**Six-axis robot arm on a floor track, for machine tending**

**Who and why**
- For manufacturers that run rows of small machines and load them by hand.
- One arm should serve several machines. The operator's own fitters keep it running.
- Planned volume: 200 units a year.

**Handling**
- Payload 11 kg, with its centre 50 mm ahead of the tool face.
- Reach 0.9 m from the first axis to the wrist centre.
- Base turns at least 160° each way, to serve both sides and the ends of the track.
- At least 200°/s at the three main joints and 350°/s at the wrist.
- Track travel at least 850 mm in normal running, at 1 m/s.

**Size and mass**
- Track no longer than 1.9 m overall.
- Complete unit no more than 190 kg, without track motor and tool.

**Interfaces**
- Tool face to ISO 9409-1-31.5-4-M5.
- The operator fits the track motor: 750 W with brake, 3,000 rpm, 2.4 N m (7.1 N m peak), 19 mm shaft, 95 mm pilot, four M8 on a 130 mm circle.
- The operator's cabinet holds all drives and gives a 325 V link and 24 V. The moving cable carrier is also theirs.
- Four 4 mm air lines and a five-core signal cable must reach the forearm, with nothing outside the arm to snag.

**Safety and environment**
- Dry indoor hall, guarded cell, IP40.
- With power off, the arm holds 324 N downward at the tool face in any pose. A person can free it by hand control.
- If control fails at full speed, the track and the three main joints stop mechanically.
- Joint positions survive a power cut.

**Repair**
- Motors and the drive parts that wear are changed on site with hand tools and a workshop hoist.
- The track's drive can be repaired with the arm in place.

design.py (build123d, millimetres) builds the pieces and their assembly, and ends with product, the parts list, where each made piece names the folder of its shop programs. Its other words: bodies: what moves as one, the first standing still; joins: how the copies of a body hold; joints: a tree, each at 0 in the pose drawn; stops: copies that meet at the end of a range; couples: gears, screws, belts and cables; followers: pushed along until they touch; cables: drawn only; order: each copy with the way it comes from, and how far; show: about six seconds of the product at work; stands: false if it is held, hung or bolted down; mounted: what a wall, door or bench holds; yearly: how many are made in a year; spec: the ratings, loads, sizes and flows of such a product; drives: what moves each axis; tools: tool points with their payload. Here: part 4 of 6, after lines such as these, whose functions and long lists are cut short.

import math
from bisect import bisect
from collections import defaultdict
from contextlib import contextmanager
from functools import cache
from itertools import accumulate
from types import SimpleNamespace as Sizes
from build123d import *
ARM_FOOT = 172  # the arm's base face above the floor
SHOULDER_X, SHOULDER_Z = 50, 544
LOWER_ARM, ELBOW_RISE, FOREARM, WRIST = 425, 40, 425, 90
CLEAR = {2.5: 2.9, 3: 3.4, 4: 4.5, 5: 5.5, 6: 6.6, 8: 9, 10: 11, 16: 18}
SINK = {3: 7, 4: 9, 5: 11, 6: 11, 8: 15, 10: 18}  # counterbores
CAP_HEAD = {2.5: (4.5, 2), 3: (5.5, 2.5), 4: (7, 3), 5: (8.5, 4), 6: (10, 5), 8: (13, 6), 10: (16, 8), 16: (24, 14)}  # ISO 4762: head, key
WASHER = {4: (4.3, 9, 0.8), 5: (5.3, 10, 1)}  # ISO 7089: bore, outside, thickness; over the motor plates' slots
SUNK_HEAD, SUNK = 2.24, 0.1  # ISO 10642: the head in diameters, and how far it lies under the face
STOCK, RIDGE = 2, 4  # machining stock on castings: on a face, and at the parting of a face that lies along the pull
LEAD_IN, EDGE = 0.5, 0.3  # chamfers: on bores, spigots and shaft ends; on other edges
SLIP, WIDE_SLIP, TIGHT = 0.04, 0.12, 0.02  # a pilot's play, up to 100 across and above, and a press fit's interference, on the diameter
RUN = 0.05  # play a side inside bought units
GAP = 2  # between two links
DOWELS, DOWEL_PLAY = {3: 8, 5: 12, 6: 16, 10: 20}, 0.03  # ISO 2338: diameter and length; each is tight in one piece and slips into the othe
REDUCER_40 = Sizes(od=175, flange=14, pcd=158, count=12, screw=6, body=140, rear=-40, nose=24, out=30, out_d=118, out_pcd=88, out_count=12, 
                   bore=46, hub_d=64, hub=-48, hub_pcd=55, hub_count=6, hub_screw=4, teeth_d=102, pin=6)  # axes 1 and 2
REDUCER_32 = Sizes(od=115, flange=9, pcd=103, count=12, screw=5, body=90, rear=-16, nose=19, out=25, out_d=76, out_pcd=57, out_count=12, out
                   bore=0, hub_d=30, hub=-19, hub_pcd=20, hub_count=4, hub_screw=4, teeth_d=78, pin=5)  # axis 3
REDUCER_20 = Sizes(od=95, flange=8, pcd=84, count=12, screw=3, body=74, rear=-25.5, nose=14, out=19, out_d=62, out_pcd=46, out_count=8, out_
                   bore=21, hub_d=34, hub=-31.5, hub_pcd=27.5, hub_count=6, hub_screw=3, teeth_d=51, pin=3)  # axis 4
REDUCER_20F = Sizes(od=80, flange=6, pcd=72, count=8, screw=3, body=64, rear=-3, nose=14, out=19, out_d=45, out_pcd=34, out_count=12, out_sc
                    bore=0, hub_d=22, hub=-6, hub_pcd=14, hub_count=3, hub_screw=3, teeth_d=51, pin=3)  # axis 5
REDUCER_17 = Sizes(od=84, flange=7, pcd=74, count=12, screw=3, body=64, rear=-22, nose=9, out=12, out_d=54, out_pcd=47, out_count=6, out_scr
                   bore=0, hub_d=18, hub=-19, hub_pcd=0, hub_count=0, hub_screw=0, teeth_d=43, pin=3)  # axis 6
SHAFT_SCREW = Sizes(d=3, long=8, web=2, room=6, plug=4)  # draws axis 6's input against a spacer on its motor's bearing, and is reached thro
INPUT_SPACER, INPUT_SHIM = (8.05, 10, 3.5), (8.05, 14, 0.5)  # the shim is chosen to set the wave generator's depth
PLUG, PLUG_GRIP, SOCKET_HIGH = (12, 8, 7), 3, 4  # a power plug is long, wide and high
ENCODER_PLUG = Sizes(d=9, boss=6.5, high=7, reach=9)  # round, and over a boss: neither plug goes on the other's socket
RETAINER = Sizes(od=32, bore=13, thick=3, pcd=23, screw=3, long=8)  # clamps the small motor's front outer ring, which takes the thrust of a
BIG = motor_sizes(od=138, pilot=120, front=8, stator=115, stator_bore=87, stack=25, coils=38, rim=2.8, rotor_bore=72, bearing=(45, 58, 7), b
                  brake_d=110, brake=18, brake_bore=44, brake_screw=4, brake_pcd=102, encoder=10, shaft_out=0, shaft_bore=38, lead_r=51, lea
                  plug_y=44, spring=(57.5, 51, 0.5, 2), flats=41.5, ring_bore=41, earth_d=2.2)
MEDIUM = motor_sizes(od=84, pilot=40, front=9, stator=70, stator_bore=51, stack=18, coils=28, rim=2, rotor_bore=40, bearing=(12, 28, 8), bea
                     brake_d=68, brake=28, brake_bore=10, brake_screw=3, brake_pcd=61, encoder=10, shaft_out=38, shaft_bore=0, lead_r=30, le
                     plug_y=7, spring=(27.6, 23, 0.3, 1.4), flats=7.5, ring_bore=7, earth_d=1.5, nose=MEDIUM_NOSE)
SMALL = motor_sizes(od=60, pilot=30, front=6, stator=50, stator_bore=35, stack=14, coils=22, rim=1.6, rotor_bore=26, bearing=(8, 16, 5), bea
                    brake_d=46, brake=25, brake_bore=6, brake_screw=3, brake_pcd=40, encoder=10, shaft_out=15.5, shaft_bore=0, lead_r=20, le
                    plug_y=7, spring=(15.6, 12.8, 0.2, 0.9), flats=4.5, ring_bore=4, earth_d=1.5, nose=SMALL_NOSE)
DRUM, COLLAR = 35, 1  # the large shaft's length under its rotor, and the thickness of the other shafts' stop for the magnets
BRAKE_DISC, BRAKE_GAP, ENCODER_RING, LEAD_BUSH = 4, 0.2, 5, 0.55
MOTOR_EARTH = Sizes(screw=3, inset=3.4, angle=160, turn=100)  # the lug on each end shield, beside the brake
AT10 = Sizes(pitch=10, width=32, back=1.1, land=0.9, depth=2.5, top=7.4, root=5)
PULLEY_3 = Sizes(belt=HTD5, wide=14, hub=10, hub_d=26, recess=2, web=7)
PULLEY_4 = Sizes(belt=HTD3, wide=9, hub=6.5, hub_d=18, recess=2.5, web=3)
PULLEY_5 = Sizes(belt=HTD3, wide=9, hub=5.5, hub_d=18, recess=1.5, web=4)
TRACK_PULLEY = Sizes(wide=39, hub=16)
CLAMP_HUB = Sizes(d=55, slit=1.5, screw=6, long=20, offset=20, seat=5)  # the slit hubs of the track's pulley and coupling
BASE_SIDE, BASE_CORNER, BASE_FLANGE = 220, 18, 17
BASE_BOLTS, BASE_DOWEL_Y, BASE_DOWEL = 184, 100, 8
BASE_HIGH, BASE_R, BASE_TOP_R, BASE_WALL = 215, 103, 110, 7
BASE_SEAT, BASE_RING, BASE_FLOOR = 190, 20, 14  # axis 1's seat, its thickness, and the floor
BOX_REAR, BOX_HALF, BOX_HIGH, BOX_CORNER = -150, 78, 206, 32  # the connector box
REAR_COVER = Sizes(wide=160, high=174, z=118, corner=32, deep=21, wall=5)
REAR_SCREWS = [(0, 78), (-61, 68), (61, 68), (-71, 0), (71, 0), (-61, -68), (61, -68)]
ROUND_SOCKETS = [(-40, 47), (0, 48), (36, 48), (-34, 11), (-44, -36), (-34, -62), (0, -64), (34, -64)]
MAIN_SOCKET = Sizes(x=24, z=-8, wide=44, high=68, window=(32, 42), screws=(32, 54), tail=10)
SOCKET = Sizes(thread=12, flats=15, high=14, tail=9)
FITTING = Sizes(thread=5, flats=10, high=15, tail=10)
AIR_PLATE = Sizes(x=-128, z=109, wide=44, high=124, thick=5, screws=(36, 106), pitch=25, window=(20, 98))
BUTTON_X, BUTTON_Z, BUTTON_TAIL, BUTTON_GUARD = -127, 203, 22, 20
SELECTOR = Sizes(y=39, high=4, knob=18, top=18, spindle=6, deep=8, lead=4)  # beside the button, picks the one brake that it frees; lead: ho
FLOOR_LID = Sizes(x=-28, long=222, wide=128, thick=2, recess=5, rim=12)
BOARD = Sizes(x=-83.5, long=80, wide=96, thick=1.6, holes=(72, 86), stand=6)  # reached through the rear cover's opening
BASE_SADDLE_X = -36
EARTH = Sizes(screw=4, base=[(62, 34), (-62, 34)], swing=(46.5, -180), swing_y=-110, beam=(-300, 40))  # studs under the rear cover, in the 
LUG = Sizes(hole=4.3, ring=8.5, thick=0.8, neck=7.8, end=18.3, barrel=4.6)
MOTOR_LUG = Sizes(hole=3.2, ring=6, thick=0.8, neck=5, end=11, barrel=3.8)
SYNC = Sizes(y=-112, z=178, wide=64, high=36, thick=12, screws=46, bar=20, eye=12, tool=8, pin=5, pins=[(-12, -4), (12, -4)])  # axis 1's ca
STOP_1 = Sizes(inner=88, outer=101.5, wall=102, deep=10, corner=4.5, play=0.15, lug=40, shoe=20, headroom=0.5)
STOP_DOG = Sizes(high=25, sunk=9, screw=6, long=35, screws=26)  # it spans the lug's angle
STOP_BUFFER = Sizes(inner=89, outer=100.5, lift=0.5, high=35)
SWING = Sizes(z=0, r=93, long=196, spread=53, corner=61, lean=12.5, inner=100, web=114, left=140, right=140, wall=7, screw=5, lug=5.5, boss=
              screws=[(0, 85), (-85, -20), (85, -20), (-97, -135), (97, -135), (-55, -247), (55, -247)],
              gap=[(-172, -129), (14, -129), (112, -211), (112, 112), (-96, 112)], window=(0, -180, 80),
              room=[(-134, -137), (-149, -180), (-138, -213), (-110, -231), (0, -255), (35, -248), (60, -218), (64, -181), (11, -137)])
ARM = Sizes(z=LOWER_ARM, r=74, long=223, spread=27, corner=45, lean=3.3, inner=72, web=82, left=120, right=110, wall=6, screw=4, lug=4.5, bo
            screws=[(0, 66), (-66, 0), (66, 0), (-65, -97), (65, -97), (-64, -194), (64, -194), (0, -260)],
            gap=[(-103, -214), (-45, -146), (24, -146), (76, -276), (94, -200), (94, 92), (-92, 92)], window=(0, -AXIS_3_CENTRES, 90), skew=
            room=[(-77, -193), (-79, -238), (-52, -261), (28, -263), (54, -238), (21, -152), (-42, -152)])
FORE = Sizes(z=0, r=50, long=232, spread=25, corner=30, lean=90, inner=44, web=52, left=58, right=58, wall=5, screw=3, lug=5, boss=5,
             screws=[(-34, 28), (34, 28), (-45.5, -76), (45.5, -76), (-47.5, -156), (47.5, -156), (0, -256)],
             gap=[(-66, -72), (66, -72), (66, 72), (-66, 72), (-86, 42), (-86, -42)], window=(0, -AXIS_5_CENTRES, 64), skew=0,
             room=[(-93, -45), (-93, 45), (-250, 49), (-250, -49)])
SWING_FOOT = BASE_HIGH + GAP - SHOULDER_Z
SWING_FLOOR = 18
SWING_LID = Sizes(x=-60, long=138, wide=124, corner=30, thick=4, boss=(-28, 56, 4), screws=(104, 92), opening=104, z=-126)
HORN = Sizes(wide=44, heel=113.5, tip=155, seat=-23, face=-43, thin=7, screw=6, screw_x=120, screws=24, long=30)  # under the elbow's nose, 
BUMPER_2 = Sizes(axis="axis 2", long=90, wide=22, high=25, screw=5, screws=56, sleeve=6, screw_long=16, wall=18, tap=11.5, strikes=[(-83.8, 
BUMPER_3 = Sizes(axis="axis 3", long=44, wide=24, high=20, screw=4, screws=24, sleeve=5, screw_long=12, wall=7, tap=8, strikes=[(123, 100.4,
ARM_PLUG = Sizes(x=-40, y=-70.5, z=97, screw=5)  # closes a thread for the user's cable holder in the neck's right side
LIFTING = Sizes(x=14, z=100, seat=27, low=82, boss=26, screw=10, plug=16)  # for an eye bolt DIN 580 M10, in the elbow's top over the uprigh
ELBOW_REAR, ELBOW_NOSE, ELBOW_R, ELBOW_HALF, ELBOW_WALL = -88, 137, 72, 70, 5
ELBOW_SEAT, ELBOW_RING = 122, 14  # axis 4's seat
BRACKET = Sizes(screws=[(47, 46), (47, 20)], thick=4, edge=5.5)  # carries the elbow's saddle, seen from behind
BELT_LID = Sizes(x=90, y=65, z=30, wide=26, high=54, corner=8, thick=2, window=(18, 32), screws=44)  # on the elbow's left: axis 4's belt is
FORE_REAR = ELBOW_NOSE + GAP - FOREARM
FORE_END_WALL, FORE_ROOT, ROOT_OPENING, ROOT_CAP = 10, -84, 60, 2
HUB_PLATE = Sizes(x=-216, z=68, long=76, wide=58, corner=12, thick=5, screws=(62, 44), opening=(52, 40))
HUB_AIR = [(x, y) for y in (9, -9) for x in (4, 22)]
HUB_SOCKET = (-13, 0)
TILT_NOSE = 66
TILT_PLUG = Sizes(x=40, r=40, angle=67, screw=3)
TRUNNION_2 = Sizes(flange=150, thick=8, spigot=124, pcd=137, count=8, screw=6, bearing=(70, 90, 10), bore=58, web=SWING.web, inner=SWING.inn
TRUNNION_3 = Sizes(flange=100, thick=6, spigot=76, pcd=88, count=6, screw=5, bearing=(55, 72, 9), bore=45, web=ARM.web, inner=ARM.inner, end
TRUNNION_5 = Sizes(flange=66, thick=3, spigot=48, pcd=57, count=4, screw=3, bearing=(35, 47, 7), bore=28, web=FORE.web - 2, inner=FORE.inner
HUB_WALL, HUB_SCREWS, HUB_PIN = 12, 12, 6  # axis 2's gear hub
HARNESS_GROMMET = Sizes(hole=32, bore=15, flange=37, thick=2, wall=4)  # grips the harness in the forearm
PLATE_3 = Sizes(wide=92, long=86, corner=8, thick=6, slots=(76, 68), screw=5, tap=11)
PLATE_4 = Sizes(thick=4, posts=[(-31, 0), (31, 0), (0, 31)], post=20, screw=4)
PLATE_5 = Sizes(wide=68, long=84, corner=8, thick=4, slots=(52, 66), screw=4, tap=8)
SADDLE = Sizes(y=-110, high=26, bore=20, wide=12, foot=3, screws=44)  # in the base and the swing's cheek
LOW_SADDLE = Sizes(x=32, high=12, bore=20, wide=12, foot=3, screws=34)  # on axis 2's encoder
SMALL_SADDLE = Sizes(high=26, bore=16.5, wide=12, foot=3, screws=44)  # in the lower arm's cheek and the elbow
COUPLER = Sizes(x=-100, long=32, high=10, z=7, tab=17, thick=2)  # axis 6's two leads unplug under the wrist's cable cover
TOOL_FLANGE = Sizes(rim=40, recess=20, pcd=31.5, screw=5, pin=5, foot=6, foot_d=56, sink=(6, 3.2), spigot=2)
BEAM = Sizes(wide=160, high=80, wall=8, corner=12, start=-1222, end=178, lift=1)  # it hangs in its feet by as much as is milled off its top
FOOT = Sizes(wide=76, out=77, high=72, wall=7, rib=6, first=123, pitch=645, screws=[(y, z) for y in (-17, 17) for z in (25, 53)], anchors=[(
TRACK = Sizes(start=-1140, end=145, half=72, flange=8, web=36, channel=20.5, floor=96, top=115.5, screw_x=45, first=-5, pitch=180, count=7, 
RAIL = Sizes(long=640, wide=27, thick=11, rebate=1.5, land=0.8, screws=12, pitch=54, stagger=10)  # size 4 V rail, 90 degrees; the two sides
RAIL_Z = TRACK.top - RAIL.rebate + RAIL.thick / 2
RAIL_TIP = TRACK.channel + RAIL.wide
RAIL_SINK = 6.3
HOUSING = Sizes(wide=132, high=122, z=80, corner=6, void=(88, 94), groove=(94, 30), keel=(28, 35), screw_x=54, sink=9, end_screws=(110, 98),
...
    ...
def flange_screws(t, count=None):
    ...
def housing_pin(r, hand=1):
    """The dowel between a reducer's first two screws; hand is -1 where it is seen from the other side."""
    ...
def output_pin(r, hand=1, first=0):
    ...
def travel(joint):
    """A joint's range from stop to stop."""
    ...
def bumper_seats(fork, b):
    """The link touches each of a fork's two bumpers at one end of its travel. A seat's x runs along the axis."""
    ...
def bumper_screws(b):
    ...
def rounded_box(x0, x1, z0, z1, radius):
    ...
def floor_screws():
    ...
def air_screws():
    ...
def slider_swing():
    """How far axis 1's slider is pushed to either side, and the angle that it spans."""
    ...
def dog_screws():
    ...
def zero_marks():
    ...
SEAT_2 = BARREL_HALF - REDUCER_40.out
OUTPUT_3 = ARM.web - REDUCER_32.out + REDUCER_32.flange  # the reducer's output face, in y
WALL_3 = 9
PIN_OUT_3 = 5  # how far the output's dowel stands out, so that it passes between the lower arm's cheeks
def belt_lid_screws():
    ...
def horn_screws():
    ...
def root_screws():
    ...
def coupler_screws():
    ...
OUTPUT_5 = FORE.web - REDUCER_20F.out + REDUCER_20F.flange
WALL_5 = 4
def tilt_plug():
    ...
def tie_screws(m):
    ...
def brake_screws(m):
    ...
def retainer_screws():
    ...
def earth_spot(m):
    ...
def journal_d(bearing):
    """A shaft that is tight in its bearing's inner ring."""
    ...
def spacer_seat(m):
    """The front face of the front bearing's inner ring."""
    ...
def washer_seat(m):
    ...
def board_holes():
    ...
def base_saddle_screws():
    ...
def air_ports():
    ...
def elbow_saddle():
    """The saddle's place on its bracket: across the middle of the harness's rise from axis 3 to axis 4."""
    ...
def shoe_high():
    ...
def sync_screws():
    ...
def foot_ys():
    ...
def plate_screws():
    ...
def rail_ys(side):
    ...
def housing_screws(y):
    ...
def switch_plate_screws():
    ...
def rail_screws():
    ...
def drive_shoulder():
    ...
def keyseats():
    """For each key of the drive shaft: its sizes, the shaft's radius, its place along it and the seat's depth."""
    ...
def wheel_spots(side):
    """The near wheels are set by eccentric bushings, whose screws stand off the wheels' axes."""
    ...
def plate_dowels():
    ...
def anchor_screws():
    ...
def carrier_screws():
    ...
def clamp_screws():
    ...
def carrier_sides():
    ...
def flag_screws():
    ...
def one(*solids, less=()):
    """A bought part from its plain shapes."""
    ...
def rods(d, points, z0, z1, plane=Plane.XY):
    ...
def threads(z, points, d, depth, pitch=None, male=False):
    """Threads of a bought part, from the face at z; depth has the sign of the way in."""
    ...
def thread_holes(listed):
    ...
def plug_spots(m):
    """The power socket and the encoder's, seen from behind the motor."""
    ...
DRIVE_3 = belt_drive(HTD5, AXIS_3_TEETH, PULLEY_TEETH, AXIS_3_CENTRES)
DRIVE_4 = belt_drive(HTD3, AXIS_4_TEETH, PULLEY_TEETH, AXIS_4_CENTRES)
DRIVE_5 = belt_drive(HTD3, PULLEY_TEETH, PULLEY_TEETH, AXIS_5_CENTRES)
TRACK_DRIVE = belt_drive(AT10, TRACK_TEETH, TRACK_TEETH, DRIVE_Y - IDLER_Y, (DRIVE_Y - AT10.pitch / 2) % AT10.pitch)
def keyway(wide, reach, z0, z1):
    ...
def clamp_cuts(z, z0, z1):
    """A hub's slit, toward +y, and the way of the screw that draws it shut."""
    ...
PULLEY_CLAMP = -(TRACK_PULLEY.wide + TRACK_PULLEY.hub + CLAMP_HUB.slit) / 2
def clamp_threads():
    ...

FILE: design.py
def make_belt_clamp():
    """A toothed bar, which squeezes the belt against the carrier's roof; x, y and z as on the carriage."""
    c, b = CLAMP, AT10
    land = CARRIER.roof + 0.1 - b.back - b.land
    grooves = [prism(outline([(y - b.top / 2 - 0.1, land), (y - b.root / 2 - 0.1, land - b.depth - 0.2), (y + b.root / 2 + 0.1, land - b.depth - 0.2), (y + b.top / 2 + 0.1, land)]), -c.wide / 2, c.wide / 2, front(0))
               for y in row(c.teeth, b.pitch)]
    return one(prism(oblong(c.wide, c.teeth * b.pitch + b.pitch - b.top, 0), c.low, land), less=[*grooves, *thread_holes(clamp_threads())])


# ================================================================ bought: wheels, coupling, gearbox and buffers
def make_v_wheel():
    half, rim = WHEEL.wide / 2, WHEEL.d / 2
    apex = WHEEL.x - RAIL_TIP - RAIL.land / 2 - WHEEL.play
    return one(round_solid([(WHEEL.race / 2, -half + 0.3), (rim, -half + 0.3, 3), (rim, apex - rim), (apex, 0), (rim, rim - apex), (rim, half - 0.3, 3), (WHEEL.race / 2, half - 0.3)]))


def make_wheel_race():
    return one(tube(WHEEL.bore, WHEEL.race, -WHEEL.wide / 2, WHEEL.wide / 2))


def sectors(inner, angle, firsts, z0, z1):
    ring_ = tube(2 * inner, CLAMP_HUB.d, z0, z1)
    return [ring_ & prism(outline([(0, 0), *(ring(3 * CLAMP_HUB.d, 1, first + a)[0] for a in (-angle / 2, angle / 2))]), z0, z1) for first in firsts]


HUB_CLAMPS = {"shaft": COUPLING.hub / 2, "gearbox": 1.5 * COUPLING.hub + COUPLING.spider}  # where each hub's screw lies


def make_shaft_hub():
    c = COUPLING
    return one(tube(DRIVE_BEARING[0] + TIGHT, CLAMP_HUB.d, 0, c.hub, edge=LEAD_IN), sectors(14, 40, (0, 120, 240), c.hub, c.hub + c.spider - 1),
               less=[keyway(DRIVE_SHAFT.end_key[0], DRIVE_BEARING[0] / 2 + 2.8, 0, c.hub), *clamp_cuts(HUB_CLAMPS["shaft"], 0, c.hub)])


def make_spider():
    c = COUPLING
    return one(tube(16, 27.5, c.hub, c.hub + c.spider), sectors(13, 20, range(30, 360, 60), c.hub + 1, c.hub + c.spider - 1))


def make_gearbox_hub():
    c, start = COUPLING, COUPLING.hub + COUPLING.spider
    return one(tube(GEARBOX.shaft[0] + TIGHT, CLAMP_HUB.d, start, start + c.hub, edge=LEAD_IN), sectors(14, 40, (60, 180, 300), c.hub + 1, start),
               less=[keyway(DRIVE_SHAFT.key[0], GEARBOX.shaft[0] / 2 + 3.3, start, start + c.hub), *clamp_cuts(HUB_CLAMPS["gearbox"], start, start + c.hub)])


def flange_threads():
    return threads(0, corners(ADAPTER.screws, ADAPTER.screws), 8, 16)


def make_gearbox_flange():
    g = GEARBOX
    return one(prism(oblong(g.flange, g.flange, 10), 0, g.thick), tube(0, ADAPTER.pilot, -g.pilot, 0, edge=LEAD_IN),
               less=[tube(0, g.core + 2 * RUN, -g.pilot, g.thick), *thread_holes(flange_threads())])


def make_gearbox_body():
    g, core = GEARBOX, GEARBOX.core / 2 + RUN
    with BuildPart() as part:
        revolve(half_section([(g.carrier / 2 + RUN, g.stage - 20 + RUN), (g.carrier / 2 + RUN, g.thick), (g.body / 2, g.thick), (g.body / 2, g.stage), (g.waist / 2, g.stage + 14), (g.waist / 2, g.stage + 24), (g.bell / 2, g.long - 6), (g.bell / 2, g.long),
                              (core, g.long), (core, g.stage - 20 + RUN)]), Axis.Z)
        fillet([e for e in part.edges().filter_by(GeomType.CIRCLE) if g.stage - 1 < e.arc_center.Z < g.long - 1], 8)
    return part.part


def motor_threads():
    return threads(GEARBOX.long + GEARBOX.motor_long, ring(GEARBOX.motor_pcd, 4, 45), 8, -18)


def make_gearbox_motor_flange():
    """Four sunk screws beside the motor's pilot hold it to the body."""
    g, end, (head, hexagon_key) = GEARBOX, GEARBOX.long + GEARBOX.motor_long, CAP_HEAD[6]
    seats = spots(top(end - g.flange_sink), ring(g.flange_pcd, 4, g.flange_first))
    round_head = round_solid([(head / 2, 0), (SINK[6] / 2, 0), (SINK[6] / 2, g.flange_sink), (0, g.flange_sink), (0, 6), (head / 2, 6)])
    return one(prism(octagon(g.motor_side, g.motor_side, 8), g.long, end),
               less=[tube(0, g.motor_pilot, end - 6, end), tube(0, g.motor_pilot - 10, g.long + 12, end), tube(0, g.core + 2 * RUN, g.long, end), *thread_holes(motor_threads()),
                     *(at * cut for at in seats for cut in (round_head, prism(hexagon(hexagon_key), 3, 6)))])


def make_gearbox_shaft():
    g, (d, long), (wide, high, key) = GEARBOX, GEARBOX.shaft, DRIVE_SHAFT.key
    return one(round_solid([(0, -long), (d / 2, -long, 1), (d / 2, -g.pilot), (g.core / 2, -g.pilot), (g.core / 2, g.thick + RUN), (g.carrier / 2, g.thick + RUN), (g.carrier / 2, g.stage - 20),
                            (g.core / 2, g.stage - 20), (g.core / 2, g.stage), (0, g.stage)]),
               prism(slot(key, wide, angle=90), -4, high - 4, front(d / 2, 0, key / 2 + 2 - long)))


def make_gearbox_input():
    g, end = GEARBOX, GEARBOX.long + GEARBOX.motor_long - 16
    return one(round_solid([(0, g.stage + RUN), (g.core / 2, g.stage + RUN), (g.core / 2, g.long + 13), (26, g.long + 13), (26, end, 1), (g.motor_shaft / 2, end, LEAD_IN), (g.motor_shaft / 2, end - 40), (0, end - 40)]))


def make_buffer():
    """A hydraulic shock absorber; z = 0 is the housing's face, and its collar ends the stroke."""
    b = BUFFER
    return one(prism(hexagon(b.flats), 0, b.collar), round_solid([(0, 0), (b.thread / 2, 0), (b.thread / 2, -b.threaded, 1), (b.body / 2, -b.threaded), (b.body / 2, -b.long, 1), (0, -b.long)]),
               less=[tube(0, b.rod + 2 * RUN, b.collar - 2 * b.stroke - 1, b.collar)])


def make_buffer_plunger():
    b = BUFFER
    return one(tube(0, b.rod, b.collar - b.stroke, b.collar + b.stroke, edge=EDGE))


def make_blanking_plug():
    p, d = BLANKING_PLUG, SINK[8]
    return one(round_solid([(0, p.thick), (p.flange / 2, p.thick, LEAD_IN), (p.flange / 2, 0), (d / 2 + p.squeeze, 0), (d / 2 + p.squeeze, -p.long, 1), (d / 2 - p.wall, -p.long), (d / 2 - p.wall, 0), (0, 0)]))


def make_bumper(b):
    """A block of polyurethane; the screws' heads lie deep in it, on steel sleeves."""
    return one(drafted(top(0), oblong(b.long, b.wide, 3), b.high, edge=1),
               less=[*rods(CLEAR[b.screw], bumper_screws(b), 0, b.sleeve), *rods(CAP_HEAD[b.screw][0] + 1, bumper_screws(b), b.sleeve, b.high)])


# ================================================================ bought: sockets, fittings and switches (z = 0 on the panel)
def make_round_socket():
    s = SOCKET
    return one(prism(hexagon(s.flats), 0, 4), tube(0, s.thread, -s.tail, s.high, edge=LEAD_IN), less=[tube(3, 9, 5, s.high)])


def make_main_socket():
    m = MAIN_SOCKET
    wide, high = m.window
    return one(prism(oblong(m.wide, m.high, 4), 0, 4), prism(oblong(wide + 2, high + 2, 5), 4, 12), prism(oblong(wide - 1, high - 1, 6), -m.tail, 0),
               less=[prism(oblong(wide - 3, high - 3, 3), 6, 12), *rods(CLEAR[3], corners(*m.screws), 0, 4)])


def make_air_fitting():
    f = FITTING
    return one(prism(hexagon(f.flats), 0, 4), round_solid([(0, f.high), (3.5, f.high), (3.5, f.high - 2), (4.9, f.high - 2, LEAD_IN), (4.9, 4), (f.thread / 2, 4), (f.thread / 2, -f.thread), (1.5, -f.thread), (1.5, -f.tail), (0, -f.tail)]),
               less=[tube(0, 4, 2, f.high), tube(0, 2, -f.tail, 2)])


def make_release_switch():
    return one(round_solid([(7, BUTTON_GUARD), (10.5, BUTTON_GUARD, 1.5), (10.5, 0), (8, 0), (8, -15), (7, -15), (7, -BUTTON_TAIL), (0, -BUTTON_TAIL), (0, 7), (7, 7)]))


def make_release_button():
    return one(tube(0, 14 - 2 * RUN, 10, BUTTON_GUARD + 1, edge=LEAD_IN))


def make_brake_selector():
    s, bore = SELECTOR, SELECTOR.spindle / 2 + RUN
    return one(round_solid([(bore, s.high), (10.5, s.high, LEAD_IN), (10.5, 0), (8, 0), (8, -15), (7, -15), (7, -BUTTON_TAIL), (0, -BUTTON_TAIL), (0, -s.deep), (bore, -s.deep)]))


def make_selector_knob():
    """A groove in its top points to the chosen axis."""
    s = SELECTOR
    return one(tube(0, s.spindle, RUN - s.deep, s.high + 1), tube(0, s.knob, s.high + RUN, s.top, edge=LEAD_IN), less=[prism(oblong(s.knob, 1.5, 0, s.knob / 2), s.top - 1, s.top)])


def make_switch():
    s = SWITCH
    return one(prism(oblong(s.long, s.high, 2), 0, s.thick), less=rods(CLEAR[4], [(y, 0) for y in row(2, s.screws)], 0, s.thick))


def make_cable_saddle(s):
    return one(prism(hull([(0, s.high, s.bore / 2 + 0.8), (-s.bore / 2, 1, 0.8), (s.bore / 2, 1, 0.8)]), -s.wide / 2, s.wide / 2, right(0)), prism(slot(s.screws + s.wide, s.wide), 0, s.foot),
               less=[tube(0, s.bore, -s.wide, s.wide, right(0, 0, s.high)), *rods(CLEAR[4], [(x, 0) for x in row(2, s.screws)], 0, s.foot)])


def make_grommet(g):
    hole = g.hole / 2
    return one(round_solid([(g.bore / 2, g.thick), (g.flange / 2, g.thick, LEAD_IN), (g.flange / 2, 0), (hole, 0), (hole, -g.wall), (hole + 0.8, -g.wall), (hole - 0.5, -g.wall - 2), (g.bore / 2, -g.wall - 2)]))


def make_earth_lug(g):
    """Its wire leaves toward +x."""
    axis = front(0, 0, g.barrel / 2)
    return one(prism(disc(g.ring), 0, g.thick), prism(rounded_box(0, g.neck + 1, -1.5, 1.5, 0), 0, g.thick), tube(0, g.barrel, g.neck, g.end, axis),
               less=[tube(0, g.hole, 0, g.thick), tube(0, g.barrel - 2 * g.thick, g.end - 2, g.end, axis)])


# ================================================================ build sheet: each copy's place, its body and its step
PLACES, BODIES, JOINS, STEPS = defaultdict(list), defaultdict(list), [], [[]]
X, Y, Z = Vector(1, 0, 0), Vector(0, 1, 0), Vector(0, 0, 1)
FLIP = Rot(180, 0, 0)

AT_BASE = Pos(0, 0, ARM_FOOT)
AT_SHOULDER = AT_BASE * Pos(SHOULDER_X, 0, SHOULDER_Z)
AT_ELBOW = AT_SHOULDER * Pos(0, 0, LOWER_ARM)
AT_WRIST = AT_ELBOW * Pos(FOREARM, 0, ELBOW_RISE)


def numbers(vector):
    return [round(v, 4) + 0 for v in vector]


def on(origin, plane):
    return origin * plane.location


def rise(z, turn=0):
    return Pos(0, 0, z) * Rot(0, 0, turn)


def outward(at):
    return at.z_axis.direction


def copy(name, body, at):
    PLACES[name].append(at)
    BODIES[body].append(f"{name}-{len(PLACES[name])}")
    return BODIES[body][-1]


def put(copies, way, travel):
    STEPS[-1].append({"put": copies, "from": numbers(way), "travel": travel})
    return copies


def fit(name, body, at, travel, way=None):
    """One copy, which comes in along its own z unless a way is given."""
    return put([copy(name, body, at)], way or outward(at), travel)[0]


def fit_all(name, body, at, points, travel):
    return put([copy(name, body, at * Pos(x, y)) for x, y in points], outward(at), travel)


def screws(body, at, points, d, long, kind="Cap screw"):
    return fit_all(f"{kind} M{d}x{long}", body, at, points, long + 5)


def sunk_screws(body, face, points, d, long):
    return screws(body, face * rise(-SUNK), points, d, long, "Countersunk screw")


def slot_screws(body, face, points, d, long):
    fit_all(f"Washer M{d}", body, face, points, 10)
    return screws(body, face * rise(WASHER[d][2]), points, d, long)


def join(kind, first, *others):
    JOINS.extend([other, first, kind] for other in others)


def dowels(body, piece, face, points, d, out=None):
    """Pressed into a piece's face, from which each stands half its length unless that is given."""
    long = DOWELS[d]
    join("press", piece, *fit_all(f"Dowel {d}x{long}", body, face * rise((out or long / 2) - long), points, long + 5))


@contextmanager
def group(name, way, travel):
    STEPS.append([])
    yield
    steps = STEPS.pop()
    STEPS[-1] += [{"group": name, "steps": steps}, {"put": ["@" + name], "from": numbers(way), "travel": travel}]


def bearing(size, inner_body, outer_body, at, way, travel):
    return put([copy(f"Bearing {size} inner ring", inner_body, at), copy(f"Bearing {size} outer ring", outer_body, at)], way, travel)


def reducer(size, bodies, housing_at, output_at, input_at, way=Z, travel=120):
    case, output, rotor = bodies
    parts = zip(("housing", "seal", "output", "input"), (case, case, output, rotor), (housing_at, housing_at, output_at, input_at))
    names = put([copy(f"{size} reducer {part}", body, at) for part, body, at in parts], way, travel)
    return Sizes(output=names[2], input=names[3])


PLUGS, MOTORS = {}, {}


def stator_in_housing(size, case, at):
    back = -outward(at)
    housing = fit(f"{size} motor housing", case, at, 140, back)
    stator = put([copy(f"{size} stator", case, at), copy(f"{size} windings", case, at)], back, 140)[0]
    join("glue", housing, stator)
    return stator


def balanced_rotor(size, body, at):
    """The magnets are bonded to the shaft on the bench, and the two are balanced together.

    A solid shaft's nose is in its front bearing before the magnets reach the iron; a hollow one is led in on a mandrel through the reducer's bore."""
    with group(body, -outward(at), 140):
        shaft = fit(f"{size} motor shaft", body, at, 100)
        magnets = fit(f"{size} rotor", body, at, 100, -outward(at))
    join("glue", shaft, magnets)
    return shaft, magnets


def motor(axis, size, m, case, at, shaft_at, tie_long):
    """Built from the rear onto its reducer or plate; one with a solid shaft goes on with its rotor and key in it."""
    rotor, back, far, (*_, wide), rings = f"rotor {axis}", -outward(at), 140, m.bearing, []
    if m.shaft_bore:
        r, stator = REDUCER_40, stator_in_housing(size, case, at)
        shaft, magnets = balanced_rotor(size, rotor, shaft_at)
        screws(rotor, shaft_at * rise(r.hub - r.rear - DRUM) * FLIP, ring(r.hub_pcd, r.hub_count, 30), r.hub_screw, 45)
    else:
        with group(f"motor {axis}", back, far):
            stator = stator_in_housing(size, case, at)
            rings.append(bearing(m.bearing_name, rotor, case, at * rise(-m.front), back, far))
            if m is SMALL:
                fit("Bearing retainer", case, inside := at * rise(-m.front) * FLIP, 50)
                sunk_screws(case, inside * rise(RETAINER.thick), retainer_screws(), RETAINER.screw, RETAINER.long)
            shaft, magnets = balanced_rotor(size, rotor, shaft_at)
            fit("Input spacer" if axis == 6 else f"{size} pulley spacer", rotor, shaft_at * rise(spacer_seat(m)), 50)
            if axis == 6:
                fit("Input shim", rotor, shaft_at * rise(spacer_seat(m) + INPUT_SPACER[2]), 20)
            key(shaft, rotor, shaft_at, m.nose.key, journal_d(m.bearing) / 2, m.nose.key_z, m.nose.seat)
    rings.append(bearing(m.bearing_name, rotor, case, at * rise(m.shield_front - wide), back, far))
    fit(f"{size} wave washer", case, at * rise(m.shield_front - wide - m.spring[3]), far, back)
    shield = fit(f"{size} end shield", case, at, far, back)
    join("press", shield, fit(f"{size} lead bush", case, at * Pos(m.lead_r, 0), 20, back))
    screws(case, at * rise(m.shield_rear) * FLIP, tie_screws(m), m.tie, tie_long)
    lug = at * rise(m.shield_rear) * FLIP * Pos(*earth_spot(m)) * rise(0, MOTOR_EARTH.angle + MOTOR_EARTH.turn)
    fit("Motor earth lug", case, lug, 20)
    screws(case, lug * rise(MOTOR_LUG.thick), [(0, 0)], MOTOR_EARTH.screw, m.shield)
    put([copy(f"{size} brake disc", rotor, shaft_at), copy(f"{size} brake", case, at)], back, far)
    fit(f"{size} encoder ring", rotor, shaft_at, far, back)
    screws(rotor, on(shaft_at, front((m.ring_bore - SLIP / 2) / 2 + 5, 0, m.ring_front - ENCODER_RING / 2)), [(0, 0)], 3, 5, "Set screw")
    cap = fit(f"{size} encoder", case, at, far, back)
    screws(case, at * rise(m.rear) * FLIP, brake_screws(m), m.brake_screw, 5 * math.ceil((m.brake + m.encoder + 1.5 * m.brake_screw) / 5))
    if axis == 6:
        join("clamp", cap, fit("Lead band", case, at * rise(m.brake_rear + 2), 20, back))
    power, signal = (at * rise(m.rear - SOCKET_HIGH) * FLIP * Pos(*spot) for spot in plug_spots(m))
    join("press", cap, fit("Large motor plug" if m is BIG else "Motor plug", case, power, 15), fit("Encoder plug", case, signal, 15))  # the plugs latch on their sockets
    join("press", shaft, *(inner for inner, _ in rings))
    PLUGS[axis] = power * Pos(m.plug[0] / 2 + PLUG_GRIP, 0, m.plug[2] / 2), signal * Pos(ENCODER_PLUG.reach, 0, ENCODER_PLUG.high / 2)
    MOTORS[axis] = Sizes(m=m, at=at, case=case, stator=stator, rotor=magnets, lug=lug)


def belt_stage(drive, p, r, at, lift, behind=False):
    """The places of a belt stage. at: the belt's middle on the reducer's axis, x toward the motor; lift: from the motor's face to there."""
    pulley = at * rise(0, drive.grooves[0]) * (FLIP if behind else Pos())
    face = at * Pos(drive.centres, 0, -lift)
    return Sizes(p=p, r=r, belt=at, pulley=pulley, input=pulley * rise(p.recess - p.wide / 2) * FLIP * rise(-r.hub), face=face, plate=face * rise(0, 90),
                 shaft=face * rise(0, drive.grooves[1]), motor_pulley=face * rise(lift, drive.grooves[1]))


def input_pulley(axis, s, long):
    fit(f"Axis {axis} input pulley", f"input {axis}", s.pulley, 30)
    screws(f"input {axis}", s.pulley * rise(s.p.recess + s.p.web - s.p.wide / 2), ring(s.r.hub_pcd, s.r.hub_count, -30), s.r.hub_screw, long)


def motor_pulley(axis, name, size, m, s):
    n, rotor, seat = m.nose, f"rotor {axis}", s.shaft * rise(washer_seat(m))
    fit(f"{name} motor pulley", rotor, s.motor_pulley, 45)
    fit(f"{size} end washer", rotor, seat, 15)
    screws(rotor, seat * rise(n.washer[1]), [(0, 0)], n.screw, n.long, n.head)


def belt(name, body, at):
    # The track's belt is threaded; an endless one goes on together with its input pulley
    STEPS[-1].append({"put": [copy(name, body, at)], "in_place": "threaded"})


def trunnion(axis, t, size, fork_body, link_body, link, at, long, kind="Cap screw"):
    """The bearing is pressed into the link through the cheek, and the trunnion slides into it."""
    join("press", link, bearing(size, fork_body, link_body, at * rise(t.end - t.web - t.bearing[2]), outward(at), 90)[1])
    fit(f"Axis {axis} trunnion", fork_body, at, 90)
    screws(fork_body, at * rise(t.thick), flange_screws(t), t.screw, long, kind)


STOPS, FOLLOWERS = [], []


def bumpers(fork, b, body, strikers):
    for seat, end, striker in zip(bumper_seats(fork, b), travel(b.axis), strikers):
        bumper = fit(f"{b.axis.capitalize()} bumper", body, at := on(AT_SHOULDER, seat), 30)
        screws(body, at * rise(b.sleeve), bumper_screws(b), b.screw, b.screw_long)
        STOPS.append({"joint": b.axis, "at": end, "between": [bumper, striker]})


def saddle(name, s, body, at, long):
    fit(name, body, at, 50)
    screws(body, at * rise(s.foot), [(x, 0) for x in row(2, s.screws)], 4, long)


def earth_stud(body, at):
    fit("Earth lug", body, at, 20)
    screws(body, at * rise(LUG.thick), [(0, 0)], EARTH.screw, 8)


def cover(name, body, fork, c, at, long):
    fit(name, body, at, 50)
    screws(body, at * rise(c.seat), fork.screws, fork.screw, long)


def key(shaft, body, at, sizes, radius, z, depth):
    join("press", shaft, fit("Key {}x{}x{}".format(*sizes), body, on(at, front(radius - depth, 0, z)), 15))


def clamp_hub(hub, shaft, at, z):
    screws("drive shaft", on(at, front(CLAMP_HUB.seat, CLAMP_HUB.offset, z)), [(0, 0)], CLAMP_HUB.screw, CLAMP_HUB.long)
    join("clamp", shaft, hub)


def coupling_hub(side, shaft, at):
    clamp_hub(fit(f"Coupling {side} hub", "drive shaft", at, 60, -X if side == "shaft" else X), shaft, at, HUB_CLAMPS[side])


def buffer(k, nose):
    put([copy("Buffer", "frame", nose.location), copy("Buffer plunger", f"buffer {k}", nose.location)], nose.z_dir, BUFFER.long + 5)

def build_track():
    side, h = BEAM.wide / 2, HOUSING
    beam = fit("Beam", "frame", Pos(), 100)
    for turn in (0, 180):
        for y in foot_ys():
            at = Pos(0, y) * Rot(0, 0, turn) * Pos(-side, 0)
            fit("Foot", "frame", at, 100, -at.x_axis.direction)
            screws("frame", on(at, rear(1 - FOOT.wall)), FOOT.screws, 8, 16)
    fit("Track plate", "frame", Pos(), 60)
    screws("frame", rise(BEAM.high + TRACK.flange), plate_screws(), 8, 16, "Button screw")
    for turn, hand in ((0, 1), (180, -1)):
        for y in rail_ys(hand):
            at = Pos(0, y, RAIL_Z) * Rot(0, 0, turn) * Pos(TRACK.channel, 0)
            fit("V rail", "frame", at, 30)
            screws("frame", at * rise(RAIL.thick / 2 - RAIL_SINK), rail_screws(), 6, 16)
    for y in SWITCH_PLATE.ys:
        at = front(side, y).location
        join("snap", beam, fit("Grommet", "frame", at * Pos(SWITCH.shift, GROMMET.z), 20))
        fit("Switch plate", "frame", at, 20)
        screws("frame", at * rise(SWITCH_PLATE.thick), switch_plate_screws(), 5, 20, "Button screw")
        at *= Pos(SWITCH.shift, SWITCH.top - SWITCH.high / 2, SWITCH_PLATE.thick)
        fit("Track switch", "frame", at, 20)
        screws("frame", at * rise(SWITCH.thick), [(u, 0) for u in row(2, SWITCH.screws)], 4, 20)
    fit("Round socket", "frame", front(side, *SWITCH_SOCKET).location, 20)
    earth_stud("frame", front(side, *EARTH.beam).location * rise(0, 180))

    with group("carriage", -Y, 1450):
        plate, deck = fit("Wheel plate", "carriage", rise(CARRIAGE_Z), 30), rise(CARRIAGE_Z + WHEEL_PLATE.thick)
        dowels("carriage", plate, deck, plate_dowels(), 10)
        for k, (x, y) in enumerate(wheel_spots(1) + wheel_spots(-1), 1):
            centre = Pos(x, y - BUSHING.offset * (x < 0), CARRIAGE_Z)
            with group(f"guide wheel {k}", -Z, 40):
                fit("Eccentric bushing" if x < 0 else "Concentric bushing", "carriage", centre, 40)
                at = centre * rise(-WHEEL.shim - WHEEL.wide / 2)
                put([copy("V wheel", f"wheel {k}", at), copy("V wheel race", "carriage", at)], Z, 40)
                fit("Wheel shim", "carriage", centre * rise(-WHEEL.shim), 20)
            screws("carriage", bottom(CARRIAGE_Z - WHEEL.shim - WHEEL.wide - BUSHING.head, x, y).location, [(0, 0)], BUSHING.screw, 50, "Hexagon screw")
        for turn in (0, 180):
            for name, y in (("Wiper", WIPER.y), ("Mirrored wiper", -WIPER.y)):
                at = Rot(0, 0, turn) * Pos(0, y)
                fit("Felt", "carriage", on(at, right(WIPER.felt[2] / 2)), 40, -Z)
                fit(name, "carriage", at, 40, -Z)
                screws("carriage", on(at, bottom(WIPER.low)), [(x, 0) for x in WIPER.screws], 3, 40)
        fit("Belt anchor", "carriage", Pos(), 30, -Z)
        screws("carriage", rise(CARRIAGE_Z + WHEEL_PLATE.thick - ANCHOR.sink), anchor_screws(), 8, 16)
        at = Pos(WHEEL_PLATE.wide / 2 + FLAG.thick, FLAG.y, FLAG.low) * Rot(0, 0, 180)
        fit("Switch flag", "carriage", at, 40, X)
        screws("carriage", on(at, rear(0)), flag_screws(), 4, 12)

    # The drive shaft's z points to the gearbox, its x to the keys.
    axle = Plane((0, DRIVE_Y, h.z), x_dir=-Y, z_dir=-X).location
    shaft_at, near, shoulder = axle * rise(0, 180 + TRACK_DRIVE.grooves[0]), axle * rise(h.wide / 2), drive_shoulder()
    with group("drive end", Y, 120):
        housing = fit("Drive housing", "frame", Pos(0, DRIVE_NOSE, h.z), 100)
        buffer(1, right(DRIVE_NOSE + DRIVE_STEP.long, 0, BUFFER.z))
        pulley = fit("Drive pulley", "drive shaft", shaft_at, 140, Y)
        with group("keyed shaft", -X, 220):
            shaft = fit("Drive shaft", "drive shaft", shaft_at, 50)
            key(shaft, "drive shaft", shaft_at, *keyseats()[0])
        clamp_hub(pulley, shaft, shaft_at, PULLEY_CLAMP)
        for at in (axle, axle * FLIP):
            fit("Bearing shim", "drive shaft", at * rise(shoulder), 90)
            inner, _ = bearing("6004", "drive shaft", "frame", at * rise(shoulder + SHIM[2]), outward(at), 90)
            join("press", shaft, inner)
            fit("Bearing cap", "frame", at * rise(h.wide / 2), 80)
            screws("frame", at * rise(h.wide / 2 + DRIVE_CAP.thick), ring(DRIVE_CAP.pcd, 4), 5, 16)
    screws("frame", rise(DRIVE_STEP.top), housing_screws(DRIVE_SCREW_Y), 8, 25, "Button screw")
    idler = Plane((0, IDLER_Y, h.z), x_dir=-Y, z_dir=-X).location
    fit("Idler housing", "frame", Pos(0, IDLER_NOSE, h.z) * Rot(0, 0, 180), 120, -Y)
    screws("frame", rise(h.z + h.high / 2 - h.sink), housing_screws(IDLER_SCREW_Y), 8, 60)
    with group("idler", -Y, 170):
        fit("Idler yoke", "frame", Pos(0, IDLER_Y, h.z), 50)
        with group("idler pulley", Y, 80):
            pulley = fit("Idler pulley", "idler", idler * rise(0, TRACK_DRIVE.grooves[1]), 50)
            for at in (idler, idler * FLIP):
                join("press", pulley, bearing("6003", "frame", "idler", at * rise(TRACK_PULLEY.wide / 2 - IDLER_BEARING[2]), outward(at), 30)[1])
        put([copy("Idler spacer", "frame", at * rise(TRACK_PULLEY.wide / 2)) for at in (idler, idler * FLIP)], Y, 60)
        fit("Idler axle", "frame", idler, 110)
    belt("Track belt", "frame", axle)
    # Beside the carriage the slack belt's ends are lifted out of the channel and clamped; a new belt goes in the same way, with the arm in place
    with group("belt carrier", -Y, CARRIER.long + 20):
        fit("Belt clamp", "carriage", Pos(), 20)
        fit("Belt carrier", "carriage", Pos(), 40)
        for face in carrier_sides():
            sunk_screws("carriage", face.location, clamp_screws(), 4, 10)
    sunk_screws("carriage", right(-CARRIER.long / 2).location, carrier_screws(), 6, 50)
    for name, at in (("Drive end plate", left(DRIVE_END, 0, h.z).location), ("Idler end plate", right(IDLER_END, 0, h.z).location)):
        fit(name, "frame", at, 30)
        screws("frame", at * rise(h.end_plate), corners(*h.end_screws), 6, 25)
    screws("frame", right(IDLER_END - h.end_plate, 0, h.z).location, [(0, 0)], 10, 70)
    buffer(2, left(IDLER_NOSE, 0, BUFFER.z))

    at, c, a = shaft_at * rise(COUPLING.start), COUPLING_HOUSING, ADAPTER
    key(shaft, "drive shaft", shaft_at, *keyseats()[1])
    coupling_hub("shaft", shaft, at)
    fit("Coupling spider", "drive shaft", at, 30)
    lift = h.wide / 2 + c.long + a.long
    with group("gearbox", -X, 110):
        *_, shaft, _ = put([*(copy(f"Gearbox {name}", "frame", axle * rise(lift)) for name in ("flange", "body", "motor flange")), copy("Gearbox shaft", "drive shaft", shaft_at * rise(lift)),
                            copy("Gearbox input", "gearbox input", axle * rise(lift))], -X, 80)
        coupling_hub("gearbox", shaft, at)
        fit("Gearbox adapter", "frame", near * rise(c.long), 90, X)
        screws("frame", near * rise(c.long + a.sink) * FLIP, corners(a.screws, a.screws), 8, 70)
        fit("Coupling housing", "frame", near, 40, X)
        screws("frame", near * rise(c.sink) * FLIP, ring(a.pcd, 4), 6, 70)
    fit_all("Cap screw M8x40", "frame", axle * FLIP * rise(-h.groove[0] / 2), corners(*c.screws), h.wide + 30)
    join("press", housing, *fit_all("Blanking plug", "frame", axle * FLIP * rise(h.wide / 2), corners(*c.screws), 15))

    with group("arm plate", Z, 40):
        plate = fit("Arm plate", "carriage", deck, 40)
        dowels("carriage", plate, AT_BASE, [(0, y) for y in row(2, 2 * BASE_DOWEL_Y)], 10, BASE_DOWEL)
    screws("carriage", AT_BASE * rise(-ARM_PLATE.sink), corners(*WHEEL_PLATE.screws), 8, 30)


AT_REAR_COVER = on(AT_BASE, rear(BOX_REAR, 0, REAR_COVER.z))
AT_AIR_PLATE = on(AT_BASE, right(-BOX_HALF - 2, AIR_PLATE.x, AIR_PLATE.z))
AT_HUB_PLATE = on(AT_WRIST, top(HUB_PLATE.z, HUB_PLATE.x))
AT_FLOOR_LID = AT_BASE * Pos(FLOOR_LID.x, 0, FLOOR_LID.recess - FLOOR_LID.thick)
AT_BOARD = AT_FLOOR_LID * Pos(BOARD.x - FLOOR_LID.x, 0, BOARD.stand)
AT_SADDLE = AT_FLOOR_LID * Pos(BASE_SADDLE_X - FLOOR_LID.x, 0, BOARD.stand)
AT_BASE_LUGS = [AT_REAR_COVER * Pos(x, y) * rise(0, 180 * (x > 0)) for x, y in EARTH.base]
AT_SWING_LUG = on(AT_SHOULDER, cheek_plane(SWING, EARTH.swing_y)) * Pos(*EARTH.swing) * rise(0, 180)
GEARS = {}


def build_base():
    r, at = REDUCER_40, AT_BASE * rise(BASE_SEAT)
    with group("base", Z, 60):
        base = fit("Base", "carriage", AT_BASE, 50)
        dowels("carriage", base, at, housing_pin(r), r.pin)
        with group("stop slider", Z, 45):
            floor, half = at * rise(-STOP_1.deep, 180), slider_swing()[1] / 2 - STOP_1.shoe
            pad = fit("Stop buffer", "stop slider", floor * rise(STOP_BUFFER.lift), 40)
            join("glue", pad, *put([copy("Stop shoe", "stop slider", floor * place) for place in (rise(0, half), rise(shoe_high(), -half) * FLIP)], Z, 40))
        with group("axis 1 drive", Z, 180):
            GEARS[1] = reducer("Size 40 fast", ("carriage", "swing", "rotor 1"), at, at, at)
            motor(1, "Large", BIG, "carriage", at * rise(r.rear, 180), at * rise(r.rear), 70)
        screws("carriage", at * rise(r.flange), ring(r.pcd, r.count), r.screw, 25)
        with group("floor lid", -Z, 40):
            lid = fit("Floor lid", "carriage", AT_FLOOR_LID, 20)
            join("press", lid, *put([copy("Board standoff", "carriage", AT_BOARD * Pos(x, y, -BOARD.stand)) for x, y in board_holes()], -Z, 15))
            fit("Measurement board", "carriage", AT_BOARD, 20)
            screws("carriage", AT_BOARD * rise(BOARD.thick), board_holes(), 3, 6, "Button screw")
            join("press", lid, *put([copy("Saddle standoff", "carriage", AT_SADDLE * Pos(x, y, -BOARD.stand)) for x, y in base_saddle_screws()], -Z, 15))
            saddle("Cable saddle", SADDLE, "carriage", AT_SADDLE * rise(0, 90), 8)
        screws("carriage", AT_FLOOR_LID * FLIP, floor_screws(), 4, 10, "Button screw")
    screws("carriage", AT_BASE * rise(BASE_FLANGE), corners(BASE_BOLTS, BASE_BOLTS), 16, 40)
    at = on(AT_BASE, top(BUTTON_Z, BUTTON_X))
    put([copy("Brake release switch", "carriage", at), copy("Brake release button", "release button", at)], Z, 35)
    at *= Pos(0, SELECTOR.y)
    put([copy("Brake selector", "carriage", at), copy("Brake selector knob", "selector knob", at)], Z, 35)
    for at in AT_BASE_LUGS:
        earth_stud("carriage", at)
    face, m = AT_REAR_COVER * rise(REAR_COVER.deep), MAIN_SOCKET
    with group("rear cover", -X, 40):
        fit("Rear cover", "carriage", AT_REAR_COVER, 30)
        fit_all("Round socket", "carriage", face, ROUND_SOCKETS, 20)
        fit("Main socket", "carriage", face * Pos(m.x, m.z), 20)
        screws("carriage", face * Pos(m.x, m.z, 4), corners(*m.screws), 3, 8)
    screws("carriage", face * rise(-4), REAR_SCREWS, 4, 25)
    fit("Air plate", "carriage", AT_AIR_PLATE, 20)
    screws("carriage", AT_AIR_PLATE * rise(AIR_PLATE.thick), air_screws(), 3, 10, "Button screw")
    fit_all("Air fitting", "carriage", AT_AIR_PLATE * rise(AIR_PLATE.thick), air_ports(), 20)
    at = on(AT_BASE, right(SYNC.y, 0, SYNC.z))
    dowels("carriage", base, at, SYNC.pins, SYNC.pin)
    fit("Calibration block", "carriage", at, 20)
    screws("carriage", at * rise(SYNC.thick), sync_screws(), 6, 20)


def build_shoulder():
    r, lid, t = REDUCER_40, SWING_LID, TRUNNION_2
    seat, d = AT_BASE * rise(BASE_SEAT), STOP_DOG
    join("glue", GEARS[1].output, fit("Axis 1 cable tube", "swing", seat * rise(r.out), 180))
    with group("swing", Z, 60):
        swing = fit("Swing", "swing", AT_SHOULDER, 60)
        dowels("swing", swing, seat * rise(r.out) * FLIP, output_pin(r, -1), r.pin)
        dog = fit("Stop dog", "swing", at := on(AT_SHOULDER, bottom(SWING_FOOT + d.sunk, -SHOULDER_X)), 20)
        screws("swing", at * rise(d.high), dog_screws(), d.screw, d.long)
    for k, way in ((1, 1), (2, -1)):
        FOLLOWERS.append({"joint": "stop slider", "between": [f"Stop shoe-{k}", dog], "pushed": True})
        STOPS.append({"joint": "stop slider", "at": way * slider_swing()[0], "between": [f"Stop shoe-{k}", "Base-1"]})
    screws("swing", AT_BASE * rise(BASE_HIGH + GAP + SWING_FLOOR), ring(r.out_pcd, r.out_count), r.out_screw, 25)
    for mark in zero_marks():
        screws("swing", on(AT_SHOULDER, mark), [(0, 0)], 5, 8, "Button screw")
    fit("Swing lid", "swing", on(AT_SHOULDER, top(lid.z, lid.x)), 260)
    screws("swing", on(AT_SHOULDER, top(lid.z + lid.thick, lid.x)), corners(*lid.screws), 4, 12, "Button screw")
    bumpers(SWING, BUMPER_2, "swing", ["Lower arm-1"] * 2)
    at, hub = on(AT_SHOULDER, left(SEAT_2)), on(AT_SHOULDER, cheek_plane(SWING, t.web))
    with group("lower arm", Z, 220):
        arm = fit("Lower arm", "lower arm", AT_SHOULDER, 50)
        bumpers(ARM, BUMPER_3, "lower arm", ["Elbow housing-1", "Stop horn-1"])
        screws("lower arm", on(AT_SHOULDER, right(ARM_PLUG.y, ARM_PLUG.x, ARM_PLUG.z)), [(0, 0)], ARM_PLUG.screw, 8, "Button screw")
        dowels("lower arm", arm, at, housing_pin(r), r.pin)
        output = hub * rise(SEAT_2 - t.web)
        with group("axis 2 drive", Y, 220):
            GEARS[2] = reducer("Size 40", ("lower arm", "swing", "rotor 2"), at, output, at)
            motor(2, "Large", BIG, "lower arm", at * rise(r.rear, 90), at * rise(r.rear), 70)
        screws("lower arm", at * rise(r.flange), ring(r.pcd, r.count), r.screw, 25)
    dowels("swing", swing, hub, ring(t.pcd, 2), HUB_PIN)
    with group("gear hub", Y, 60):
        dowels("swing", fit("Gear hub", "swing", hub, 60), output * rise(r.out) * FLIP, output_pin(r, -1), r.pin)
    screws("swing", hub * rise(t.end - t.web + HUB_WALL), ring(r.out_pcd, r.out_count), r.out_screw, 25)
    screws("swing", hub * rise(t.thick), flange_screws(t, HUB_SCREWS), t.screw, 20)
    saddle("Low cable saddle", LOW_SADDLE, "lower arm", MOTORS[2].at * Pos(LOW_SADDLE.x, 0, BIG.rear) * FLIP * rise(0, 90), 8)
    trunnion(2, t, "6814", "swing", "lower arm", arm, on(AT_SHOULDER, cheek_plane(SWING, -t.web)), 20)


def flat_stage(axis, size, r, p, drive, fork, casting, origin, case, output, link_at, long):
    """A flat reducer goes in through the left cheek, and takes the link that stands in the fork."""
    at = on(origin, cheek_plane(fork, fork.web + r.flange)) * FLIP
    lift = r.flange - r.hub + p.wide / 2 - p.recess
    s = belt_stage(drive, p, r, on(origin, cheek_plane(fork, fork.web + lift)) * rise(0, fork.skew - 90), lift)
    output_at = on(link_at, right(fork.web + r.flange))
    dowels(case, casting, at * rise(r.flange) * FLIP, housing_pin(r, -1), r.pin)
    GEARS[axis] = reducer(size, (case, output, f"input {axis}"), at, output_at, s.input, Y, 90)
    screws(case, at * FLIP, ring(r.pcd, r.count), r.screw, long)
    input_pulley(axis, s, 4 * r.hub_screw if r.hub_screw > 3 else 10)
    return s, output_at * rise(r.out)


def build_elbow():
    r = REDUCER_32
    with group("elbow", Z, 180):
        housing = fit("Elbow housing", "elbow", AT_ELBOW, 50)
        dowels("elbow", housing, on(AT_ELBOW, left(OUTPUT_3)), output_pin(r, -1, 180), r.pin, PIN_OUT_3)
        fit("Stop horn", "elbow", on(AT_ELBOW, right(0)), 20, -Z)
        screws("elbow", on(AT_ELBOW, bottom(HORN.face)), horn_screws(), HORN.screw, HORN.long)
        screws("elbow", on(AT_ELBOW, top(LIFTING.z, LIFTING.x)), [(0, 0)], LIFTING.screw, LIFTING.plug, "Set screw")
    s, face = flat_stage(3, "Size 32", r, PULLEY_3, DRIVE_3, ARM, "Lower arm-1", AT_SHOULDER, "lower arm", "elbow", AT_ELBOW, 20)
    screws("elbow", face * rise(WALL_3), ring(r.out_pcd, r.out_count), r.out_screw, 20)
    trunnion(3, TRUNNION_3, "6811", "lower arm", "elbow", housing, on(AT_SHOULDER, cheek_plane(ARM, -ARM.web)), 16)
    with group("axis 3 motor", Y, 150):
        fit("Axis 3 motor plate", "lower arm", s.plate, 30)
        motor(3, "Medium", MEDIUM, "lower arm", s.face, s.shaft, 55)
        motor_pulley(3, "Medium", "Medium", MEDIUM, s)
    slot_screws("lower arm", s.plate * rise(PLATE_3.thick), corners(*PLATE_3.slots), PLATE_3.screw, 16)
    belt("Axis 3 belt", "lower arm", s.belt)

    r, p, at = REDUCER_20, PULLEY_4, on(AT_ELBOW, front(ELBOW_SEAT, 0, ELBOW_RISE))
    middle, feet = r.hub + p.recess - p.wide / 2, r.rear - PLATE_4.post - PLATE_4.thick
    s = belt_stage(DRIVE_4, p, r, at * rise(middle, -90), middle - feet, behind=True)
    dowels("elbow", housing, at, housing_pin(r), r.pin)
    with group("axis 4 reducer", X, 90):
        GEARS[4] = reducer("Size 20 hollow", ("elbow", "forearm", "input 4"), at, at, s.input)
        input_pulley(4, s, 8)
        fit_all("Motor post", "elbow", at * rise(r.rear) * FLIP, [(x, -y) for x, y in PLATE_4.posts], 15)
    screws("elbow", at * rise(r.flange), ring(r.pcd, r.count), r.screw, 16)
    # The belt hangs on the input pulley, and a hook through the window leads it over the open end of the motor's pulley
    belt("Axis 4 belt", "elbow", s.belt)
    with group("axis 4 motor", -X, 220):
        fit("Axis 4 motor plate", "elbow", s.plate, 30)
        motor(4, "Small", SMALL, "elbow", s.face * rise(0, 180), s.shaft, 40)
        motor_pulley(4, "Axis 4", "Small", SMALL, s)
    slot_screws("elbow", at * rise(feet) * FLIP, [(x, -y) for x, y in PLATE_4.posts], PLATE_4.screw, 10)
    lid = on(AT_ELBOW, left(BELT_LID.y, BELT_LID.x, BELT_LID.z))
    fit("Belt lid", "elbow", lid, 20)
    screws("elbow", lid * rise(BELT_LID.thick), belt_lid_screws(), 3, 8, "Button screw")
    rim = on(AT_ELBOW, rear(ELBOW_REAR))
    with group("elbow saddle", -X, 60):
        fit("Saddle bracket", "elbow", rim, 20)
        saddle("Small cable saddle", SMALL_SADDLE, "elbow", rim * elbow_saddle() * FLIP, 8)
    screws("elbow", rim * rise(BRACKET.thick), BRACKET.screws, 4, 12)
    join("glue", GEARS[4].output, fit("Axis 4 cable tube", "forearm", at * rise(r.out), 100))


def build_wrist():
    r = REDUCER_20
    with group("forearm", X, 40):
        forearm = fit("Forearm", "forearm", AT_WRIST, 40, X)
        dowels("forearm", forearm, on(AT_ELBOW, rear(ELBOW_SEAT + r.out, 0, ELBOW_RISE)), output_pin(r, -1, 180), r.pin)
        join("snap", forearm, fit("Harness grommet", "forearm", on(AT_WRIST, rear(FORE_REAR + FORE_END_WALL - HARNESS_GROMMET.wall)), 25))
    screws("forearm", on(AT_WRIST, front(FORE_REAR + FORE_END_WALL)), ring(r.out_pcd, r.out_count), r.out_screw, 16)
    at = on(AT_WRIST, front(FORE_ROOT))
    fit("Root cap", "forearm", at, 160)
    screws("forearm", at * rise(ROOT_CAP), root_screws(), 3, 8, "Button screw")
    r = REDUCER_20F
    with group("tilt housing", X, 130):
        housing = fit("Tilt housing", "tilt", AT_WRIST, 130, X)
        dowels("tilt", housing, on(AT_WRIST, left(OUTPUT_5)), output_pin(r, -1, 180), r.pin)
    s, face = flat_stage(5, "Size 20 flat", r, PULLEY_5, DRIVE_5, FORE, forearm, AT_WRIST, "forearm", "tilt", AT_WRIST, 12)
    fit_all(f"Cap screw M{r.out_screw}x10", "tilt", face * rise(WALL_5), ring(r.out_pcd, r.out_count), 110)
    trunnion(5, TRUNNION_5, "6807", "forearm", "tilt", housing, on(AT_WRIST, cheek_plane(FORE, -TRUNNION_5.web)), 8, "Button screw")
    with group("axis 5 motor", Y, 110):
        fit("Axis 5 motor plate", "forearm", s.plate, 30)
        motor(5, "Small", SMALL, "forearm", s.face, s.shaft, 40)
        motor_pulley(5, "Small", "Small", SMALL, s)
    slot_screws("forearm", s.plate * rise(PLATE_5.thick), corners(*PLATE_5.slots), PLATE_5.screw, 12)
    belt("Axis 5 belt", "forearm", s.belt)

    r, at = REDUCER_17, on(AT_WRIST, front(TILT_NOSE))
    screws("tilt", on(AT_WRIST, tilt_plug()), [(0, 0)], TILT_PLUG.screw, 5, "Set screw")
    dowels("tilt", housing, at, housing_pin(r), r.pin)
    # Axis 6's two leads are plugged to its motor on the bench, and fed ahead of it through the trunnion to their couplers
    with group("axis 6 drive", X, 130):
        GEARS[6] = reducer("Size 17", ("tilt", "flange", "rotor 6"), at, at, at)
        motor(6, "Small", SMALL, "tilt", at * rise(r.rear, 180), at * rise(r.rear), 40)
        fit(f"Cap screw M{SHAFT_SCREW.d}x{SHAFT_SCREW.long}", "rotor 6", at * rise(r.rear + washer_seat(SMALL) + SHAFT_SCREW.web), 30)
        join("press", GEARS[6].output, fit("Reducer plug", "flange", at, 15))
    screws("tilt", at * rise(r.flange), ring(r.pcd, r.count), r.screw, 14)
    with group("tool flange", X, 20):
        dowels("flange", fit("Tool flange", "flange", at * rise(r.out), 20), at * rise(r.out) * FLIP, output_pin(r, -1), r.pin)
    screws("flange", at * rise(r.out + TOOL_FLANGE.foot - TOOL_FLANGE.sink[1]), ring(r.out_pcd, r.out_count), r.out_screw, 8)
    for name, plug in zip(("Power coupler", "Encoder coupler"), PLUGS[6]):
        up = plug.position.Z > AT_WRIST.position.Z
        fit(name, "forearm", on(AT_WRIST, right(STOCK - FORE.web, COUPLER.x, COUPLER.z if up else -COUPLER.z)) * rise(0, 0 if up else 180), 20)
    screws("forearm", on(AT_WRIST, right(STOCK - FORE.web - COUPLER.thick)), coupler_screws(), 3, 8, "Button screw")

    face = AT_HUB_PLATE * rise(HUB_PLATE.thick)
    fit("Hub plate", "forearm", AT_HUB_PLATE, 20)
    screws("forearm", face, corners(*HUB_PLATE.screws), 3, 12, "Button screw")
    fit_all("Air fitting", "forearm", face, HUB_AIR, 20)
    fit_all("Round socket", "forearm", face, [HUB_SOCKET], 20)
